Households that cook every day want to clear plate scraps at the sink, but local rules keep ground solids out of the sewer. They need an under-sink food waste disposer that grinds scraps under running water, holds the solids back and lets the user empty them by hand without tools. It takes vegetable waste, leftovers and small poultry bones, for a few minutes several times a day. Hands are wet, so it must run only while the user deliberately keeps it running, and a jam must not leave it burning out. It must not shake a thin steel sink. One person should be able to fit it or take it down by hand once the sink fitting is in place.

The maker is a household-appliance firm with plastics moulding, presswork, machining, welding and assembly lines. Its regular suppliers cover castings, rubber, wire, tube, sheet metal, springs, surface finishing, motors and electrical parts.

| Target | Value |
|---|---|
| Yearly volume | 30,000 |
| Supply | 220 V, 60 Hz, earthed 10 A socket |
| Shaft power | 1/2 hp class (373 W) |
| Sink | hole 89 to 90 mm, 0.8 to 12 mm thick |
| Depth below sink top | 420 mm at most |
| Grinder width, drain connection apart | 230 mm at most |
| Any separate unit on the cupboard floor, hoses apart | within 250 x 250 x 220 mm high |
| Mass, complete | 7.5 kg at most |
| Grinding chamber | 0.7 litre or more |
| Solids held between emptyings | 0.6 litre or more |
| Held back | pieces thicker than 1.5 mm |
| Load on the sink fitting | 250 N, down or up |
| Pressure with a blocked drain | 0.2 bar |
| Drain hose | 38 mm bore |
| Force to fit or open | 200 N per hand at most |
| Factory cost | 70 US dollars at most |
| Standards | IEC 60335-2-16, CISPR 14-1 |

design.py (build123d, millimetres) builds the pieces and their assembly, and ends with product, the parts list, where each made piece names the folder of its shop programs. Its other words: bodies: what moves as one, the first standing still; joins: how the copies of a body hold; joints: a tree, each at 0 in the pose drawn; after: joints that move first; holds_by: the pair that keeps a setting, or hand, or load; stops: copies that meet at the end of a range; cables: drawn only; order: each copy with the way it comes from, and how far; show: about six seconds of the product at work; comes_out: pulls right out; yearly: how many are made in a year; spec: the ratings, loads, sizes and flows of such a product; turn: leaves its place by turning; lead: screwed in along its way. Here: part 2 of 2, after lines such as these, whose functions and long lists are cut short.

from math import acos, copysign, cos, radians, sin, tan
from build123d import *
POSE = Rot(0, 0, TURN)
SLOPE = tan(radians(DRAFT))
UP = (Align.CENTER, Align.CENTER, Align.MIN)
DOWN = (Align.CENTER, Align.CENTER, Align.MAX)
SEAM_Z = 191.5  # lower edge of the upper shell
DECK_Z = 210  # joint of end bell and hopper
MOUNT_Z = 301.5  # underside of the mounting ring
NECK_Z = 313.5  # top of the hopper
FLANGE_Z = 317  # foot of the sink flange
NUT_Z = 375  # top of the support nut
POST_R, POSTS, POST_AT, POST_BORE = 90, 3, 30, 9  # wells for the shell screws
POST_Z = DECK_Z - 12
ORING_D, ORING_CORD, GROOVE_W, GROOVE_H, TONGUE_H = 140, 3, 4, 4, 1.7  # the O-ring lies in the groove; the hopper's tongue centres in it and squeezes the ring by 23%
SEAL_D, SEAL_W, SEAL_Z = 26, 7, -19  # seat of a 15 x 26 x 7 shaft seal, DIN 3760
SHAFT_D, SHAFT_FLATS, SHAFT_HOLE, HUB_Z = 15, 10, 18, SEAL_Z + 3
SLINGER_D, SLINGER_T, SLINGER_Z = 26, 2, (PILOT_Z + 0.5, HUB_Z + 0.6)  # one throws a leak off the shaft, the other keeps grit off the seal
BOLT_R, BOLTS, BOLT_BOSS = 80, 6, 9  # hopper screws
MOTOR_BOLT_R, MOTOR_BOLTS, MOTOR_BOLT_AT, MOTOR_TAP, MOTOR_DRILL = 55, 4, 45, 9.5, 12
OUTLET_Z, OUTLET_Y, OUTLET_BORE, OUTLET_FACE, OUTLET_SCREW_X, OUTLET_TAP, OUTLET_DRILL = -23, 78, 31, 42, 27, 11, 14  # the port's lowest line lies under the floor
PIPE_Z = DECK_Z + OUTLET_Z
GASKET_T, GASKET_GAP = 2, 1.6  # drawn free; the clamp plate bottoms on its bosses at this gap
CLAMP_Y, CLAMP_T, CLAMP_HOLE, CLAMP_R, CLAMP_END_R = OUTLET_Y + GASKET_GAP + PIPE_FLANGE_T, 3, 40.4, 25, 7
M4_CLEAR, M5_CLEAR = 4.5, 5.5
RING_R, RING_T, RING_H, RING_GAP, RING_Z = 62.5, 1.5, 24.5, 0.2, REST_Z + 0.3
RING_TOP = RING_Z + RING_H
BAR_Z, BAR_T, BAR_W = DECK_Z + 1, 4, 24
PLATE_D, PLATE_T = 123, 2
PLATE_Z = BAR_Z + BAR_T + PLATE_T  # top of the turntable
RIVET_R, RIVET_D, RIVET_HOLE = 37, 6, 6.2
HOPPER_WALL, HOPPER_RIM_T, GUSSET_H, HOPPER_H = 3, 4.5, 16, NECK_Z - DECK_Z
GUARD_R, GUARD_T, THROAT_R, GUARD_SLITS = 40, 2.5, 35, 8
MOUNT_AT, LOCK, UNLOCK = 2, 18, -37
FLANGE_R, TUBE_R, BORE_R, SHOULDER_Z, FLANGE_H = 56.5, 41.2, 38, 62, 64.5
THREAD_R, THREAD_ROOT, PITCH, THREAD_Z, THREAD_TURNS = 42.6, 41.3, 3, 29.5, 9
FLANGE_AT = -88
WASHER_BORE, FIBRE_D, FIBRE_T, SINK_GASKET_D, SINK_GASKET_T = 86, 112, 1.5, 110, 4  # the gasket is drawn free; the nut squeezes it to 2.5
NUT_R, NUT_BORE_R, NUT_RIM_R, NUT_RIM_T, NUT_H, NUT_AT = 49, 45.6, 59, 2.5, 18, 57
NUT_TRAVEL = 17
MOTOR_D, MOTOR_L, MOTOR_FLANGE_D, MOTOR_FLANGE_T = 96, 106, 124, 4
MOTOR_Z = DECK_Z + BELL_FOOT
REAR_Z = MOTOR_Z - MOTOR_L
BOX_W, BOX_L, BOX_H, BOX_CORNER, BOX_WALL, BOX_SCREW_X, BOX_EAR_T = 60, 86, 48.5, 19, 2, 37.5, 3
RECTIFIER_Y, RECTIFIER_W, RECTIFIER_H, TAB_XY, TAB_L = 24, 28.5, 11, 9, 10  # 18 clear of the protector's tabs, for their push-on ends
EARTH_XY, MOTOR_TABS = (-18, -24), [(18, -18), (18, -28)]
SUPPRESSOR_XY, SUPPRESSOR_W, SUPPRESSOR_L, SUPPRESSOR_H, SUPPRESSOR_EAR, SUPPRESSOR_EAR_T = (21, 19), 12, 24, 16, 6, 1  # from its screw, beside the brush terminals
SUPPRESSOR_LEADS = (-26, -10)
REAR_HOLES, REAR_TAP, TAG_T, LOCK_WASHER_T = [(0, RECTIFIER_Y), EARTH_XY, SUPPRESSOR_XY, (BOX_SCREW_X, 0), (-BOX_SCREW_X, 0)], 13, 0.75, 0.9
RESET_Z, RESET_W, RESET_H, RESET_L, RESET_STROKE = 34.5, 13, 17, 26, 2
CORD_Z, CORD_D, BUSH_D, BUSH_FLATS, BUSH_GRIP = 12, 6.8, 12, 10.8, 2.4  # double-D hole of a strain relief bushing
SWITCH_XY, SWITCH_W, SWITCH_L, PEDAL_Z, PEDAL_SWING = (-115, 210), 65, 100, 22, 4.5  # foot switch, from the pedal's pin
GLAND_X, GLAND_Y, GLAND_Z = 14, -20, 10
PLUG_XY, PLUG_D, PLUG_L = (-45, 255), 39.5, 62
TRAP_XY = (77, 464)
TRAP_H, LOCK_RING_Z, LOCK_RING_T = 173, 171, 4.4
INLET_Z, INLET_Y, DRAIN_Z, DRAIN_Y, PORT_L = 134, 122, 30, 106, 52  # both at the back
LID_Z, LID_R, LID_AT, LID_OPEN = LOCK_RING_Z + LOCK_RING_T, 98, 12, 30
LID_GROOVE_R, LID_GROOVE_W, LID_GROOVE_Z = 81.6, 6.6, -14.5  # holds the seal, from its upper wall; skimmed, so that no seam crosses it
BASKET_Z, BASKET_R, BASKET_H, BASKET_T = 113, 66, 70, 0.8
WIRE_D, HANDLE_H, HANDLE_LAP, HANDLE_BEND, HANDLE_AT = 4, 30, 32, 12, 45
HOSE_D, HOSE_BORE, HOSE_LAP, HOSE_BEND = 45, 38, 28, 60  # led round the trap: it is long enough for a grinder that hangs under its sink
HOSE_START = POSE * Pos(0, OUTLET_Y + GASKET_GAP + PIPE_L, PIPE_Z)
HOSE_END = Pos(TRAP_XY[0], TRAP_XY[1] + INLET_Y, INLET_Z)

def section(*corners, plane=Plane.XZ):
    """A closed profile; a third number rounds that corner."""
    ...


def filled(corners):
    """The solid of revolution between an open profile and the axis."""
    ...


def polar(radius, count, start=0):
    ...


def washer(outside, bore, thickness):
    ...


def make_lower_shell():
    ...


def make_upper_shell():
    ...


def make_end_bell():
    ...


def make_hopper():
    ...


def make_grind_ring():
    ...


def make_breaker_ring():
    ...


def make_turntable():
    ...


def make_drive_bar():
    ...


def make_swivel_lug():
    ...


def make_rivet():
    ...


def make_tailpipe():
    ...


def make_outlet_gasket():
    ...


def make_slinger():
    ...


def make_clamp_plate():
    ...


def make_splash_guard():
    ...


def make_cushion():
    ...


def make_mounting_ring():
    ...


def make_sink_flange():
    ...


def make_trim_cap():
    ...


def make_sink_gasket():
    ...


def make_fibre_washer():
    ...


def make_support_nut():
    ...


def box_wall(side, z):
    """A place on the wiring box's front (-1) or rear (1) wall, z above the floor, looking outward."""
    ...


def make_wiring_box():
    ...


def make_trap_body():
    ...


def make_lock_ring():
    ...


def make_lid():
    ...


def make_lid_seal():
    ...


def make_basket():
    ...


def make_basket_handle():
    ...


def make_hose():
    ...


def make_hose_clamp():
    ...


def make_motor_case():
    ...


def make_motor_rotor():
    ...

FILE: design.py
def make_shaft_seal():
    shaft, seat = SHAFT_D / 2, SEAL_D / 2
    with BuildPart() as seal:
        revolve(section((seat - 0.35, 0), (seat, 0.7), (seat, SEAL_W - 0.7), (seat - 0.35, SEAL_W), (seat - 1.3, SEAL_W), (seat - 1.4, 2), (shaft + 2.1, 2), (shaft + 2.5, 6.6),
                        (shaft + 1.6, 6.6), (shaft, 5), (shaft + 1.4, 2), (shaft + 1.5, 0)), Axis.Z)
    return seal.part


def make_oring(bore, cord):
    with BuildPart() as ring:
        Torus((bore + cord) / 2, cord / 2)
    return ring.part

def make_screw(d, length):
    """ISO 7045 pan head screw with a cross recess."""
    head, height = {4: (8, 3.1), 5: (9.5, 3.7)}[d]
    with BuildPart() as screw:
        add(filled([(d / 2 - 0.5, -length), (d / 2, 0.5 - length), (d / 2, 0), (head / 2, 0), (head / 2, height, 0.55 * height)]))
        with Locations((0, 0, height)), PolarLocations(0, 2, 0, 180):
            Box(d, 0.9, 2, align=DOWN, mode=Mode.SUBTRACT)
    return screw.part


def make_shaft_bolt():
    with BuildPart() as bolt:
        with BuildSketch():
            RegularPolygon(5, 6, major_radius=False)
        extrude(amount=4)
        Cylinder(3, 12, align=DOWN)
    return bolt.part


def make_rectifier():
    with BuildPart() as bridge:
        Box(RECTIFIER_W, RECTIFIER_W, RECTIFIER_H, align=DOWN)
        with Locations((0, 0, -RECTIFIER_H)), GridLocations(2 * TAB_XY, 2 * TAB_XY, 2, 2):
            Box(6.3, 0.8, TAB_L, align=DOWN)
        Hole(2.6)
    return bridge.part


def make_suppressor():
    with BuildPart() as capacitor:
        with Locations((0, -SUPPRESSOR_EAR - SUPPRESSOR_L / 2, 0)):
            Box(SUPPRESSOR_W, SUPPRESSOR_L, SUPPRESSOR_H, align=DOWN)
        with BuildSketch():  # the metal ear earths it on the motor's case
            with Locations((0, -SUPPRESSOR_EAR)):
                SlotCenterToCenter(2 * SUPPRESSOR_EAR, 9, rotation=90)
        extrude(amount=-SUPPRESSOR_EAR_T)
        Hole(M4_CLEAR / 2)
        with Locations(*[(0, y, -SUPPRESSOR_H) for y in SUPPRESSOR_LEADS]):
            Cylinder(0.9, 3, align=DOWN)  # roots of its two leads
    return capacitor.part


def make_protector():
    with BuildPart() as body:
        with BuildSketch():
            RectangleRounded(RESET_W + 3, RESET_H + 3, 4)
        extrude(amount=2)
        Cylinder(5, 3.5, align=UP)
        Box(RESET_W, RESET_H, RESET_L, align=DOWN)
        for side in (-1, 1):  # barbs behind the panel
            extrude(section(*[(side * (RESET_H / 2 + y), z) for y, z in ((-1, -BOX_WALL - 0.2), (0.6, -BOX_WALL - 0.2), (0, -8), (-1, -8))], plane=Plane.YZ), 3, both=True)
        with Locations((0, 0, -RESET_L)), GridLocations(1, 10, 1, 2):
            Box(6.3, 0.8, 8, align=DOWN)
        with Locations((0, 0, -6)):
            Cylinder(3.1, 12, align=UP, mode=Mode.SUBTRACT)
            Cylinder(4.1, 2 + RESET_STROKE, align=UP, mode=Mode.SUBTRACT)
    return body.part


def make_reset_button():
    return filled([(4, RESET_STROKE - 6), (4, RESET_STROKE - 4), (3, RESET_STROKE - 4), (3, 7.3, 0.8)])


def make_cord_bush():
    with BuildPart() as bush:
        add(filled([(BUSH_D / 2 - 0.9, -9.6), (BUSH_D / 2 + 0.5, -BUSH_GRIP), (BUSH_D / 2 - 0.1, -BUSH_GRIP), (BUSH_D / 2 - 0.1, 0)]))
        Box(2 * BUSH_D, BUSH_FLATS - 0.2, 30, mode=Mode.INTERSECT)
        with BuildSketch():
            Circle(7.5)
            Rectangle(15, BUSH_FLATS + 2.4, mode=Mode.INTERSECT)
        extrude(amount=6.4)
        Hole(CORD_D / 2 - 0.2)
    return bush.part


def make_earth_tag():
    with BuildPart() as tag:
        with BuildSketch():
            Circle(4)
            Rectangle(8, 2.8, align=(Align.MIN, Align.CENTER))
            Circle(2.15, mode=Mode.SUBTRACT)
        extrude(amount=TAG_T)
        with Locations(Location((6.2, 0, 2.15), (0, 90, 0))):
            Cylinder(2.15, 10.8, align=UP)
    return tag.part


def make_foot_switch():
    with BuildPart() as base:
        with BuildSketch():
            with Locations((0, SWITCH_L / 2 - 10)):
                RectangleRounded(SWITCH_W, SWITCH_L, 6)
        extrude(amount=3)
        extrude(section((-7, 3), (80, 3), (80, 16), (5, 19), (5, PEDAL_Z + 3), (-7, PEDAL_Z + 3), plane=Plane.YZ), SWITCH_W / 2 - 3.5, both=True)  # the sealed housing
        with Locations((0, 0, PEDAL_Z)):
            Cylinder(2, SWITCH_W - 1, rotation=(0, 90, 0))
        with Locations(*[Location((side * GLAND_X, GLAND_Y, GLAND_Z), (-90, 0, 0)) for side in (1, -1)]):
            Cylinder(6, -GLAND_Y, align=UP)  # cable glands
    return base.part


def make_pedal():
    with BuildPart() as pedal:
        with BuildSketch(Plane.XY.offset(-7)):
            with Locations((0, SWITCH_L / 2 - 10)):
                RectangleRounded(SWITCH_W, SWITCH_L - 6, 5)
        extrude(amount=14)
        fillet(pedal.edges().group_by(Axis.Z)[-1], 2)
        with Locations((0, SWITCH_L / 2 - 15, -7)):
            Box(SWITCH_W - 6, SWITCH_L - 2, 11, align=UP, mode=Mode.SUBTRACT)
        with Locations((0, SWITCH_L / 2, 7)), GridLocations(1, 8, 1, 7):
            Box(SWITCH_W - 14, 2.5, 2)  # tread
        Cylinder(2.1, SWITCH_W, rotation=(0, 90, 0), mode=Mode.SUBTRACT)
    return pedal.part


def make_plug():
    with BuildPart() as plug:
        add(filled([(18.4, 0), (18.4, 17.5), (PLUG_D / 2, 17.5), (PLUG_D / 2, 21.5), (9, 38), (6.4, 38), (4.6, PLUG_L)]))
        with GridLocations(19, 1, 2, 1):
            Cylinder(2.4, 19, align=DOWN)
    return plug.part


def at(x, y, z, *turn):
    return POSE * Location((x, y, z), turn or (0, 0, 0))


def point(x, y, z):
    return list(at(x, y, z).position)


TRAP_X, TRAP_Y = TRAP_XY
SWITCH_X, SWITCH_Y = SWITCH_XY
RESET = at(0, 0, REAR_Z) * box_wall(-1, RESET_Z)

if __name__ == "__main__":
    rivet, lug, slinger, hose_clamp = make_rivet(), make_swivel_lug(), make_slinger(), make_hose_clamp()
    m4x12, m4x20, m5x12 = (make_screw(*size) for size in ((4, 12), (4, 20), (5, 12)))
    assembly = Compound(children=[
        at(0, 0, DECK_Z) * make_end_bell(),  # End bell-1
        at(0, 0, DECK_Z + SEAL_Z - SEAL_W) * make_shaft_seal(),  # Shaft seal-1
        at(0, 0, MOTOR_Z) * make_motor_case(),  # Motor-1
        at(0, 0, MOTOR_Z) * make_motor_rotor(),  # Motor rotor-1
        *[at(0, 0, DECK_Z + z) * slinger for z in SLINGER_Z],  # Slinger
        *[at(x, y, MOTOR_Z - MOTOR_FLANGE_T, 180, 0, 0) * m5x12 for x, y in polar(MOTOR_BOLT_R, MOTOR_BOLTS, MOTOR_BOLT_AT)],  # Motor screw
        at(0, 0, BAR_Z) * make_drive_bar(),  # Drive bar-1
        at(0, 0, PLATE_Z - PLATE_T) * make_turntable(),  # Turntable-1
        *[at(side * RIVET_R, 0, PLATE_Z + 0.1, 0, 0, 90 - 90 * side) * lug for side in (1, -1)],  # Swivel lug
        *[at(side * RIVET_R, 0, PLATE_Z) * rivet for side in (1, -1)],  # Rivet
        at(0, 0, PLATE_Z) * washer(18, 6.4, 1.6),  # Shaft washer-1
        at(0, 0, PLATE_Z + 1.6) * make_shaft_bolt(),  # Shaft bolt-1
        at(0, 0, DECK_Z + RING_Z) * make_grind_ring(),  # Grind ring-1
        at(0, 0, DECK_Z + RING_TOP) * make_breaker_ring(),  # Breaker ring-1
        at(0, 0, DECK_Z - (GROOVE_H + TONGUE_H) / 2) * make_oring(ORING_D, ORING_CORD),  # Chamber seal-1

        at(0, 0, DECK_Z) * make_hopper(),  # Hopper-1
        *[at(x, y, DECK_Z + HOPPER_RIM_T) * m4x12 for x, y in polar(BOLT_R, BOLTS)],  # Hopper screw
        at(0, OUTLET_Y - (GASKET_T - GASKET_GAP) / 2, PIPE_Z, -90, 0, 0) * make_outlet_gasket(),  # Outlet gasket-1
        at(0, OUTLET_Y + GASKET_GAP, PIPE_Z, -90, 0, 0) * make_tailpipe(),  # Tailpipe-1
        at(0, CLAMP_Y, PIPE_Z, -90, 0, 0) * make_clamp_plate(),  # Clamp plate-1
        *[at(side * OUTLET_SCREW_X, CLAMP_Y + CLAMP_T, PIPE_Z, -90, 0, 0) * m4x12 for side in (1, -1)],  # Outlet screw
        at(0, RECTIFIER_Y, REAR_Z) * make_rectifier(),  # Rectifier-1
        at(0, RECTIFIER_Y, REAR_Z - RECTIFIER_H, 180, 0, 0) * m4x20,  # Rectifier screw-1
        at(*EARTH_XY, REAR_Z, 180, 0, -90) * make_earth_tag(),  # Earth tag-1
        at(*EARTH_XY, REAR_Z - TAG_T, 180, 0, 0) * washer(7.6, 4.1, LOCK_WASHER_T),  # Earth washer-1
        at(*EARTH_XY, REAR_Z - TAG_T - LOCK_WASHER_T, 180, 0, 0) * m4x12,  # Earth screw-1
        at(*SUPPRESSOR_XY, REAR_Z) * make_suppressor(),  # Suppressor-1
        at(*SUPPRESSOR_XY, REAR_Z - SUPPRESSOR_EAR_T, 180, 0, 0) * m4x12,  # Suppressor screw-1
        at(0, 0, REAR_Z) * make_wiring_box(),  # Wiring box-1
        RESET * make_protector(),  # Overload protector-1
        RESET * make_reset_button(),  # Reset button-1
        at(0, 0, REAR_Z) * box_wall(1, CORD_Z) * make_cord_bush(),  # Strain relief-1
        *[at(x, y, REAR_Z - BOX_EAR_T, 180, 0, 0) * m4x12 for x, y in polar(BOX_SCREW_X, 2)],  # Box screw
        at(0, 0, 0) * make_lower_shell(),  # Lower shell-1
        *[at(x, y, POST_Z - 3, 180, 0, 0) * m4x12 for x, y in polar(POST_R, POSTS, POST_AT)],  # Shell screw
        at(0, 0, SEAM_Z) * make_upper_shell(),  # Upper shell-1
        at(0, 0, NECK_Z - GUARD_T) * make_splash_guard(),  # Splash guard-1
        at(0, 0, NECK_Z) * make_cushion(),  # Cushion-1
        at(0, 0, MOUNT_Z, 0, 0, MOUNT_AT) * make_mounting_ring(),  # Mounting ring-1
        at(0, 0, FLANGE_Z, 0, 0, FLANGE_AT) * make_sink_flange(),  # Sink flange-1
        at(0, 0, FLANGE_Z + FLANGE_H) * make_trim_cap(),  # Trim cap-1
        at(0, 0, (NUT_Z + FIBRE_T + FLANGE_Z + SHOULDER_Z - SINK_GASKET_T) / 2) * make_sink_gasket(),  # Sink gasket-1
        at(0, 0, NUT_Z) * make_fibre_washer(),  # Fibre washer-1
        at(0, 0, NUT_Z, 0, 0, FLANGE_AT + NUT_AT) * make_support_nut(),  # Support nut-1
        Pos(0, 0, 0) * make_hose(),  # Hose-1
        *[end * Location((0, -HOSE_LAP / 2, 0), (90, 0, 0)) * hose_clamp for end in (HOSE_START, HOSE_END)],  # Hose clamp
        Pos(*TRAP_XY, 0) * make_trap_body(),  # Trap body-1
        Location((*TRAP_XY, LOCK_RING_Z), LID_AT) * make_lock_ring(),  # Lock ring-1
        Pos(*TRAP_XY, BASKET_Z) * make_basket(),  # Basket-1
        Location((*TRAP_XY, BASKET_Z), HANDLE_AT) * make_basket_handle(),  # Basket handle-1
        Location((*TRAP_XY, LID_Z), LID_AT) * make_lid(),  # Lid-1
        Pos(*TRAP_XY, LID_Z + LID_GROOVE_Z) * make_lid_seal(),  # Lid seal-1
        at(*SWITCH_XY, 0) * make_foot_switch(),  # Foot switch-1
        at(*SWITCH_XY, PEDAL_Z) * make_pedal(),  # Pedal-1
        at(*PLUG_XY, PLUG_D / 2, 90, 0, 0) * make_plug(),  # Plug-1
    ])


def made(name, material, finish, **words):
    return {name: {"folder": name.lower().replace(" ", "_"), "material": material, "finish": finish, **words}}


def copies(name, count):
    return [f"{name}-{k + 1}" for k in range(count)]


def tapped(d, pitch, start, end):
    return {"male": False, "d": d, "pitch": pitch, "from": start, "to": end}


def lead(finish, *stops, d=2.2):
    """A cable through (x, y, z, direction) stops on the frame."""
    return {"d": d, "finish": finish, "through": [["frame", point(*stop[:3]), point(*stop[3])] for stop in stops]}


RED, BLACK, WHITE, STAINLESS = "#c30d1c plastic", "black plastic", "white plastic", "stainless steel"
MOTOR = "permanent-magnet DC motor for 220 V rectified mains, 373 W, 2600 rpm, short-time duty, with a 130 C thermal cut-out, flange mount, stainless shaft 15"
PROTECTOR = "snap-in thermal overload circuit breaker 250 V 3 A, push to reset"  # the motor draws 2.6 A rms through the bridge
SWITCH = "sealed in-line foot switch, momentary, IP67, 10 A 250 V, two-pole, 3-core cord"  # the motor runs only while it is trodden
ABOVE, BELOW, BEHIND, AHEAD = [0, 0, 1], [0, 0, -1], point(0, 1, 0), point(0, -1, 0)
TAB_Z = REAR_Z - RECTIFIER_H - TAB_L
RESET_TAB_Y = RESET_L + 8 - BOX_L / 2
CORD_END = (0, BOX_L / 2 - 11, CORD_Z, (0, -1, 0))

product = {
    "name": "Food waste disposer with solids trap",
    "yearly": 30000,
    "pieces": {
        **made("Upper shell", "ABS V0", RED), **made("Lower shell", "ABS V0", RED), **made("Wiring box", "PC-ABS V0", BLACK),
        **made("End bell", "aluminium A380", "grey paint"), **made("Hopper", "PP-GF30", BLACK),
        **made("Grind ring", "stainless steel 304", STAINLESS), **made("Breaker ring", "stainless steel 304", STAINLESS), **made("Turntable", "stainless steel 304", STAINLESS),
        **made("Drive bar", "stainless steel 304", STAINLESS), **made("Swivel lug", "stainless steel 304", STAINLESS),
        **made("Rivet", "stainless steel 304", STAINLESS, set=True),
        **made("Tailpipe", "PP", BLACK), **made("Clamp plate", "steel DC01", "zinc steel"),
        **made("Outlet gasket", "rubber NBR", "black rubber"),  # 50 Shore A
        **made("Slinger", "rubber NBR", "black rubber"), **made("Lid seal", "rubber NBR", "black rubber"),  # 60 Shore A
        **made("Splash guard", "rubber NBR", "black rubber"), **made("Mounting ring", "zinc", "chrome"),
        **made("Cushion", "rubber NBR", "black rubber"),  # 45 Shore A: it presses with about 300 N when locked
        **made("Sink flange", "PP-GF30", BLACK), **made("Trim cap", "stainless steel 304", STAINLESS, set=True), **made("Support nut", "PP-GF30", BLACK),
        **made("Sink gasket", "foam", "black rubber"),  # closed-cell EPDM
        **made("Fibre washer", "card", "#c49a6c card"),  # vulcanised fibre
        **made("Trap body", "PP", WHITE, set=True), **made("Lock ring", "PP", "#b5122b plastic"), **made("Lid", "PP", WHITE),
        **made("Basket", "stainless steel 304", STAINLESS), **made("Basket handle", "stainless steel 304", STAINLESS),
        "Motor": {"bought": MOTOR, "material": "steel", "finish": "black paint", "grams": 1900,  # bare under the earth tag, the rectifier and the suppressor, and on the flange, which earths the end bell
                  "threads": [tapped(4, 0.7, [x, y, -MOTOR_L], [x, y, REAR_TAP - MOTOR_L]) for x, y in REAR_HOLES]},
        "Motor rotor": {"bought": MOTOR, "material": "stainless steel", "finish": "steel", "grams": 1100,
                        "threads": [tapped(6, 1, [0, 0, PLATE_Z - MOTOR_Z - 0.3], [0, 0, PLATE_Z - MOTOR_Z - 14.3])]},
        "Shaft seal": {"bought": "rotary shaft seal 15 x 26 x 7, type A, nbr, stainless spring", "material": "rubber", "finish": "black rubber", "grams": 5},
        "Chamber seal": {"bought": f"ORING {ORING_D}x{ORING_CORD}", "material": "rubber NBR"},
        "Shaft bolt": {"bought": "ISO4017 M6x12 nylon patch", "material": "stainless steel 304", "finish": STAINLESS},
        "Shaft washer": {"bought": "large washer ISO 7093 M6, stainless A2", "material": "stainless steel 304", "finish": STAINLESS, "grams": 2.8},
        "Motor screw": {"bought": "ISO7045 M5x12 nylon patch"}, "Rectifier screw": {"bought": "ISO7045 M4x20 nylon patch"},
        **{f"{place} screw": {"bought": "ISO7045 M4x12 nylon patch"} for place in ("Hopper", "Shell", "Outlet", "Box", "Earth", "Suppressor")},
        "Rectifier": {"bought": "bridge rectifier KBPC1510, 15 A 1000 V, tab terminals", "material": "aluminium", "finish": "aluminium", "grams": 25},
        "Suppressor": {"bought": "RFI suppression capacitor, delta, 0.1 uF X2 + 2 x 2.2 nF Y2, 275 V, two leads and an earthing ear", "material": "pbt V0", "finish": "grey plastic", "grams": 9},
        "Overload protector": {"bought": PROTECTOR, "material": "pa6", "finish": BLACK, "grams": 12},
        "Reset button": {"bought": PROTECTOR, "material": "pa6", "finish": RED, "grams": 1},
        "Earth tag": {"bought": "earth ring lug for an M4 screw, crimped", "material": "copper, tinned", "finish": "tin", "grams": 0.6},
        "Earth washer": {"bought": "spring lock washer M4, DIN 127 B, 4.1 x 7.6 x 0.9", "material": "zinc steel", "finish": "zinc steel", "grams": 0.2},
        "Strain relief": {"bought": "strain relief bushing, hole 12 x 10.8, round cord 6.8", "material": "pa6", "finish": BLACK, "grams": 1.4},
        "Foot switch": {"bought": SWITCH, "material": "abs", "finish": BLACK, "grams": 100},
        "Pedal": {"bought": SWITCH, "material": "abs", "finish": "grey plastic", "grams": 30},
        "Plug": {"bought": "earthed mains plug KS C 8305, 250 V 10 A, on a 3-core cord", "material": "pvc", "finish": BLACK, "grams": 140},
        "Hose": {"bought": "wire-reinforced drain hose 38 x 45, NBR, 730 long", "material": "rubber NBR", "finish": "grey rubber", "grams": 450},
        "Hose clamp": {"bought": "worm-drive hose clamp 32-50, DIN 3017", "material": "stainless steel", "finish": STAINLESS, "grams": 20},
    },
    "bodies": {
        "frame": ["End bell-1"],
        "rotor": ["Motor rotor-1", *copies("Slinger", 2), "Drive bar-1", "Turntable-1", *copies("Rivet", 2), "Shaft washer-1", "Shaft bolt-1"],
        "lug 1": ["Swivel lug-1"], "lug 2": ["Swivel lug-2"], "ring": ["Mounting ring-1"], "nut": ["Support nut-1"],
        "button": ["Reset button-1"], "pedal": ["Pedal-1"], "lid": ["Lid-1"], "lid seal": ["Lid seal-1"], "basket": ["Basket-1", "Basket handle-1"],
    },
    "joins": [
        ["Shaft seal-1", "End bell-1", "press"], *[[rivet, "Drive bar-1", "stake"] for rivet in copies("Rivet", 2)],
        ["Grind ring-1", "Hopper-1", "press"], *[[slinger, "Motor rotor-1", "press"] for slinger in copies("Slinger", 2)],
        ["Overload protector-1", "Wiring box-1", "snap"], ["Strain relief-1", "Wiring box-1", "snap"], ["Upper shell-1", "Lower shell-1", "snap"],
        ["Trim cap-1", "Sink flange-1", "crimp"], ["Cushion-1", "Sink flange-1", "snap"],  # the cushion is stretched into the groove
        ["Lock ring-1", "Trap body-1", "weld"],  # spin weld in the groove
        ["Basket handle-1", "Basket-1", "weld"],  # resistance weld
        ["Hose-1", "Tailpipe-1", "press"], ["Hose-1", "Trap body-1", "press"], *[[clamp, "Hose-1", "clamp"] for clamp in copies("Hose clamp", 2)],
    ],
    "joints": [
        # It runs anticlockwise from above, so that the kick of starting drives the hopper's lugs against the locked stop
        {"name": "spin", "type": "hinge", "on": "frame", "moves": "rotor", "at": [0, 0, MOTOR_Z], "axis": ABOVE},
        # Each lug also slides 3 mm in its slot; it is drawn thrown outward
        *[{"name": f"swivel {k}", "type": "hinge", "on": "rotor", "moves": f"lug {k}", "at": point(side * RIVET_R, 0, PLATE_Z), "axis": ABOVE} for k, side in ((1, 1), (2, -1))],
        {"name": "lock", "type": "hinge", "on": "frame", "moves": "ring", "at": [0, 0, MOUNT_Z], "axis": ABOVE, "range": [UNLOCK, LOCK], "holds_by": ["Cushion-1", "Mounting ring-1"]},
        {"name": "clamp", "type": "screw", "on": "frame", "moves": "nut", "at": [0, 0, NUT_Z], "axis": ABOVE, "pitch": PITCH, "range": [-360 * NUT_TRAVEL / PITCH, 0], "comes_out": True},
        {"name": "reset", "type": "slide", "on": "frame", "moves": "button", "at": list(RESET.position), "axis": point(0, 1, SLOPE), "range": [0, RESET_STROKE]},
        {"name": "switch", "type": "hinge", "on": "frame", "moves": "pedal", "at": point(*SWITCH_XY, PEDAL_Z), "axis": point(-1, 0, 0), "range": [0, PEDAL_SWING]},
        # One bayonet, turned and then lifted with the seal in its groove; the seal's friction holds it against turning. Given as two joints
        {"name": "lid lift", "type": "slide", "on": "frame", "moves": "lid seal", "at": [*TRAP_XY, LID_Z], "axis": ABOVE, "range": [0, 120],
         "after": {"lid turn": LID_OPEN}, "comes_out": True, "holds_by": "hand"},
        {"name": "lid turn", "type": "hinge", "on": "lid seal", "moves": "lid", "at": [*TRAP_XY, LID_Z], "axis": ABOVE, "range": [0, LID_OPEN], "holds_by": ["Lid seal-1", "Lid-1"]},
        {"name": "basket", "type": "slide", "on": "frame", "moves": "basket", "at": [*TRAP_XY, BASKET_Z], "axis": ABOVE, "range": [0, 125],
         "after": {"lid turn": LID_OPEN, "lid lift": 120}, "comes_out": True, "holds_by": "hand"},
    ],
    "stops": [
        {"joint": "lock", "at": LOCK, "between": ["Mounting ring-1", "Hopper-1"]}, {"joint": "lock", "at": UNLOCK, "between": ["Mounting ring-1", "Hopper-1"]},
        {"joint": "clamp", "at": 0, "between": ["Support nut-1", "Fibre washer-1"]},
        {"joint": "lid turn", "at": 0, "between": ["Lid-1", "Lock ring-1"]}, {"joint": "lid turn", "at": LID_OPEN, "between": ["Lid-1", "Lock ring-1"]},
        {"joint": "basket", "at": 0, "between": ["Basket-1", "Trap body-1"]},
    ],
    "cables": [
        lead("black rubber", (PLUG_XY[0], PLUG_XY[1] - PLUG_L, PLUG_D / 2, (0, -1, 0)), (-72, 160, GLAND_Z, (-1, 0, 0)),
             (SWITCH_X + GLAND_X, SWITCH_Y + GLAND_Y, GLAND_Z, (0, 1, 0)), d=CORD_D),
        lead("black rubber", (SWITCH_X - GLAND_X, SWITCH_Y + GLAND_Y, GLAND_Z, (0, -1, 0)), (-60, 130, GLAND_Z, (1, -0.2, 0)), (0, 75, CORD_Z, (0, -1, 0)),
             (0, BOX_L / 2, CORD_Z, (0, -1, 0)), CORD_END, d=CORD_D),
        lead("brown plastic", CORD_END, (0, 6, 18, (0, -1, 0.4)), (0, RESET_TAB_Y, RESET_Z - 5, (0, -1, 1))),  # live, to the protector
        lead("brown plastic", (0, RESET_TAB_Y, RESET_Z + 5, (0, 1, 0)), (-9, 5, 27, (0, 0, -1)), (-TAB_XY, RECTIFIER_Y - TAB_XY, TAB_Z, (0, 0, 1))),  # protector to rectifier
        lead("blue plastic", CORD_END, (TAB_XY, RECTIFIER_Y + TAB_XY, TAB_Z, (0, 0, 1))),  # neutral
        lead("red plastic", (TAB_XY, RECTIFIER_Y - TAB_XY, TAB_Z, (0, 0, -1)), (*MOTOR_TABS[0], REAR_Z - TAB_L, (0, 0, 1))),
        lead("black plastic", (-TAB_XY, RECTIFIER_Y + TAB_XY, TAB_Z, (0, 0, -1)), (-6, 20, 19, (1, -1, 0)), (12, -8, 18, (0.5, -1, 0)), (*MOTOR_TABS[1], REAR_Z - TAB_L, (0, 0, 1))),
        *[lead(finish, (SUPPRESSOR_XY[0], SUPPRESSOR_XY[1] + y, REAR_Z - SUPPRESSOR_H - 3, (0, 0, -1)), (*tab, REAR_Z - TAB_L, (0, 0, 1)), d=1.8)  # the suppressor lies across the brushes
          for finish, y, tab in zip(("red plastic", "black plastic"), SUPPRESSOR_LEADS, MOTOR_TABS)],
        lead("#7fb11c plastic", CORD_END, (-21, 10, 28, (0, -0.3, 1)), (EARTH_XY[0], EARTH_XY[1] + 17, REAR_Z - 2.2, (0, -1, 0))),  # earth
    ],
    "order": [
        {"put": ["End bell-1"]},
        {"put": ["Shaft seal-1"], "from": BELOW, "travel": 40},
        {"group": "motor", "steps": [{"put": ["Motor-1", "Motor rotor-1"]}, {"put": ["Slinger-1"], "from": ABOVE, "travel": 50}]},
        {"put": ["@motor"], "from": BELOW, "travel": 70},  # a fitting sleeve over the shaft's flats guards the seal's lip
        {"put": copies("Motor screw", MOTOR_BOLTS), "from": BELOW, "travel": 120},
        {"put": ["Slinger-2", "Chamber seal-1"], "from": ABOVE, "travel": 30},
        {"group": "turntable", "steps": [
            {"put": ["Drive bar-1"]}, {"put": ["Turntable-1"], "from": ABOVE, "travel": 10},
            {"put": copies("Swivel lug", 2), "from": ABOVE, "travel": 10}, {"put": copies("Rivet", 2), "from": ABOVE, "travel": 30}]},
        {"put": ["@turntable"], "from": ABOVE, "travel": 20},
        {"put": ["Shaft washer-1"], "from": ABOVE, "travel": 20},
        {"put": ["Shaft bolt-1"], "from": ABOVE, "travel": 30},
        {"group": "hopper", "steps": [{"put": ["Hopper-1"]}, {"put": ["Breaker ring-1"], "from": BELOW, "travel": 30}, {"put": ["Grind ring-1"], "from": BELOW, "travel": 30}]},
        {"put": ["@hopper"], "from": ABOVE, "travel": 40},
        {"put": copies("Hopper screw", BOLTS), "from": ABOVE, "travel": 120},
        *[{"put": names, "from": BEHIND, "travel": 70} for names in (["Outlet gasket-1"], ["Tailpipe-1"], ["Clamp plate-1"], copies("Outlet screw", 2))],
        {"put": ["Rectifier-1", "Earth tag-1", "Suppressor-1"], "from": BELOW, "travel": 20},
        {"put": ["Earth washer-1"], "from": BELOW, "travel": 20},
        {"put": ["Rectifier screw-1", "Earth screw-1", "Suppressor screw-1"], "from": BELOW, "travel": 40},
        {"group": "wiring", "steps": [
            {"put": ["Wiring box-1"]}, {"put": ["Overload protector-1", "Reset button-1"], "from": point(0, -1, -SLOPE), "travel": 45},
            {"put": ["Strain relief-1"], "from": point(0, 1, -SLOPE), "travel": 20}]},
        {"put": ["@wiring"], "from": BELOW, "travel": 40},
        {"put": copies("Box screw", 2), "from": BELOW, "travel": 60},
        {"put": ["Lower shell-1"], "from": BELOW, "travel": 210},
        {"put": copies("Shell screw", POSTS), "from": BELOW, "travel": 210},
        {"put": ["Upper shell-1"], "from": ABOVE, "travel": 130},
        {"put": ["Splash guard-1"], "from": ABOVE, "travel": 20},
        {"group": "mount", "steps": [
            {"put": ["Sink flange-1"]}, {"put": ["Trim cap-1"], "from": ABOVE, "travel": 15},
            {"put": ["Sink gasket-1"], "from": BELOW, "travel": 70}, {"put": ["Fibre washer-1"], "from": BELOW, "travel": 70},
            {"put": ["Support nut-1"], "path": [[0, 0, -21], [0, 0, -45]], "lead": PITCH, "at": [0, 0, NUT_Z]},
            {"put": ["Mounting ring-1"], "from": BELOW, "travel": 20}, {"put": ["Cushion-1"], "from": BELOW, "travel": 35}]},
        # Under a sink the mount stays still: the grinder is lifted to it and only the ring is turned
        {"put": ["@mount"], "turn": {"at": [0, 0, MOUNT_Z], "axis": ABOVE, "angle": UNLOCK}, "from": ABOVE, "travel": 20},
        {"group": "hose", "steps": [{"put": ["Hose-1"]}, {"put": ["Hose clamp-1"], "from": AHEAD, "travel": 25}, {"put": ["Hose clamp-2"], "from": [0, -1, 0], "travel": 25}]},
        {"put": ["@hose"], "from": BEHIND, "travel": 35},
        {"group": "trap", "steps": [{"put": ["Trap body-1"]}, {"put": ["Lock ring-1"], "from": ABOVE, "travel": 10}]},
        {"put": ["@trap"], "path": [[0, -35, 0], [150, 0, 0]]},
        {"group": "basket", "steps": [{"put": ["Basket-1"]}, {"put": ["Basket handle-1"], "from": ABOVE, "travel": 30}]},
        {"put": ["@basket"], "from": ABOVE, "travel": 135},
        {"group": "lid", "steps": [{"put": ["Lid-1"]}, {"put": ["Lid seal-1"], "from": BELOW, "travel": 15}]},
        {"put": ["@lid"], "turn": {"at": [*TRAP_XY, LID_Z], "axis": ABOVE, "angle": LID_OPEN}, "from": ABOVE, "travel": 30},
        # Cord, switch and plug are wired in before the box is shut, and the lower shell is passed over them
        {"put": ["Foot switch-1", "Pedal-1"], "from": ABOVE, "travel": 30},
        {"put": ["Plug-1"], "from": ABOVE, "travel": 30},
    ],
    "show": [
        {"move": {"lock": LOCK, "switch": PEDAL_SWING}, "seconds": 0.6},
        {"move": {"spin": 720, "swivel 1": -80, "swivel 2": -80}, "seconds": 1.2, "steady": True},  # the lugs give way to a bone
        {"move": {"spin": 1440, "swivel 1": 0, "swivel 2": 0}, "seconds": 1.2, "steady": True},
        {"move": {"switch": 0, "lid turn": LID_OPEN}, "seconds": 0.8},
        {"move": {"lid lift": 120}, "seconds": 1},
        {"move": {"basket": 110}, "seconds": 1.2},
    ],
    "spec": {
        "volts": 220, "watts": 470, "size": [None, None, 380], "grams": 6500,
        "loads": [{"joint": "spin", "newton_metres": 10},  # the motor at stall
                  {"on": "Sink flange-1", "newtons": 250, "way": ABOVE},  # the hanging load
                  {"joint": "lock", "newtons": 200}, {"joint": "lid turn", "newtons": 200},  # a hand against the stops
                  {"in": "Trap body-1", "bar": 0.2}],  # the turntable pumping against a blocked drain
        "flows": [{"of": "water", "bar": 0.05, "in": [0, 0, FLANGE_Z + 50], "out": [*TRAP_XY, BASKET_Z - 20], "bore": 2.5},  # slurry, as far as the basket
                  {"of": "water", "bar": 0.05, "in": [0, 0, FLANGE_Z + 50], "out": [TRAP_X, TRAP_Y + DRAIN_Y - 20, DRAIN_Z], "bore": 0.8}],  # and water on through its slots
    },
}
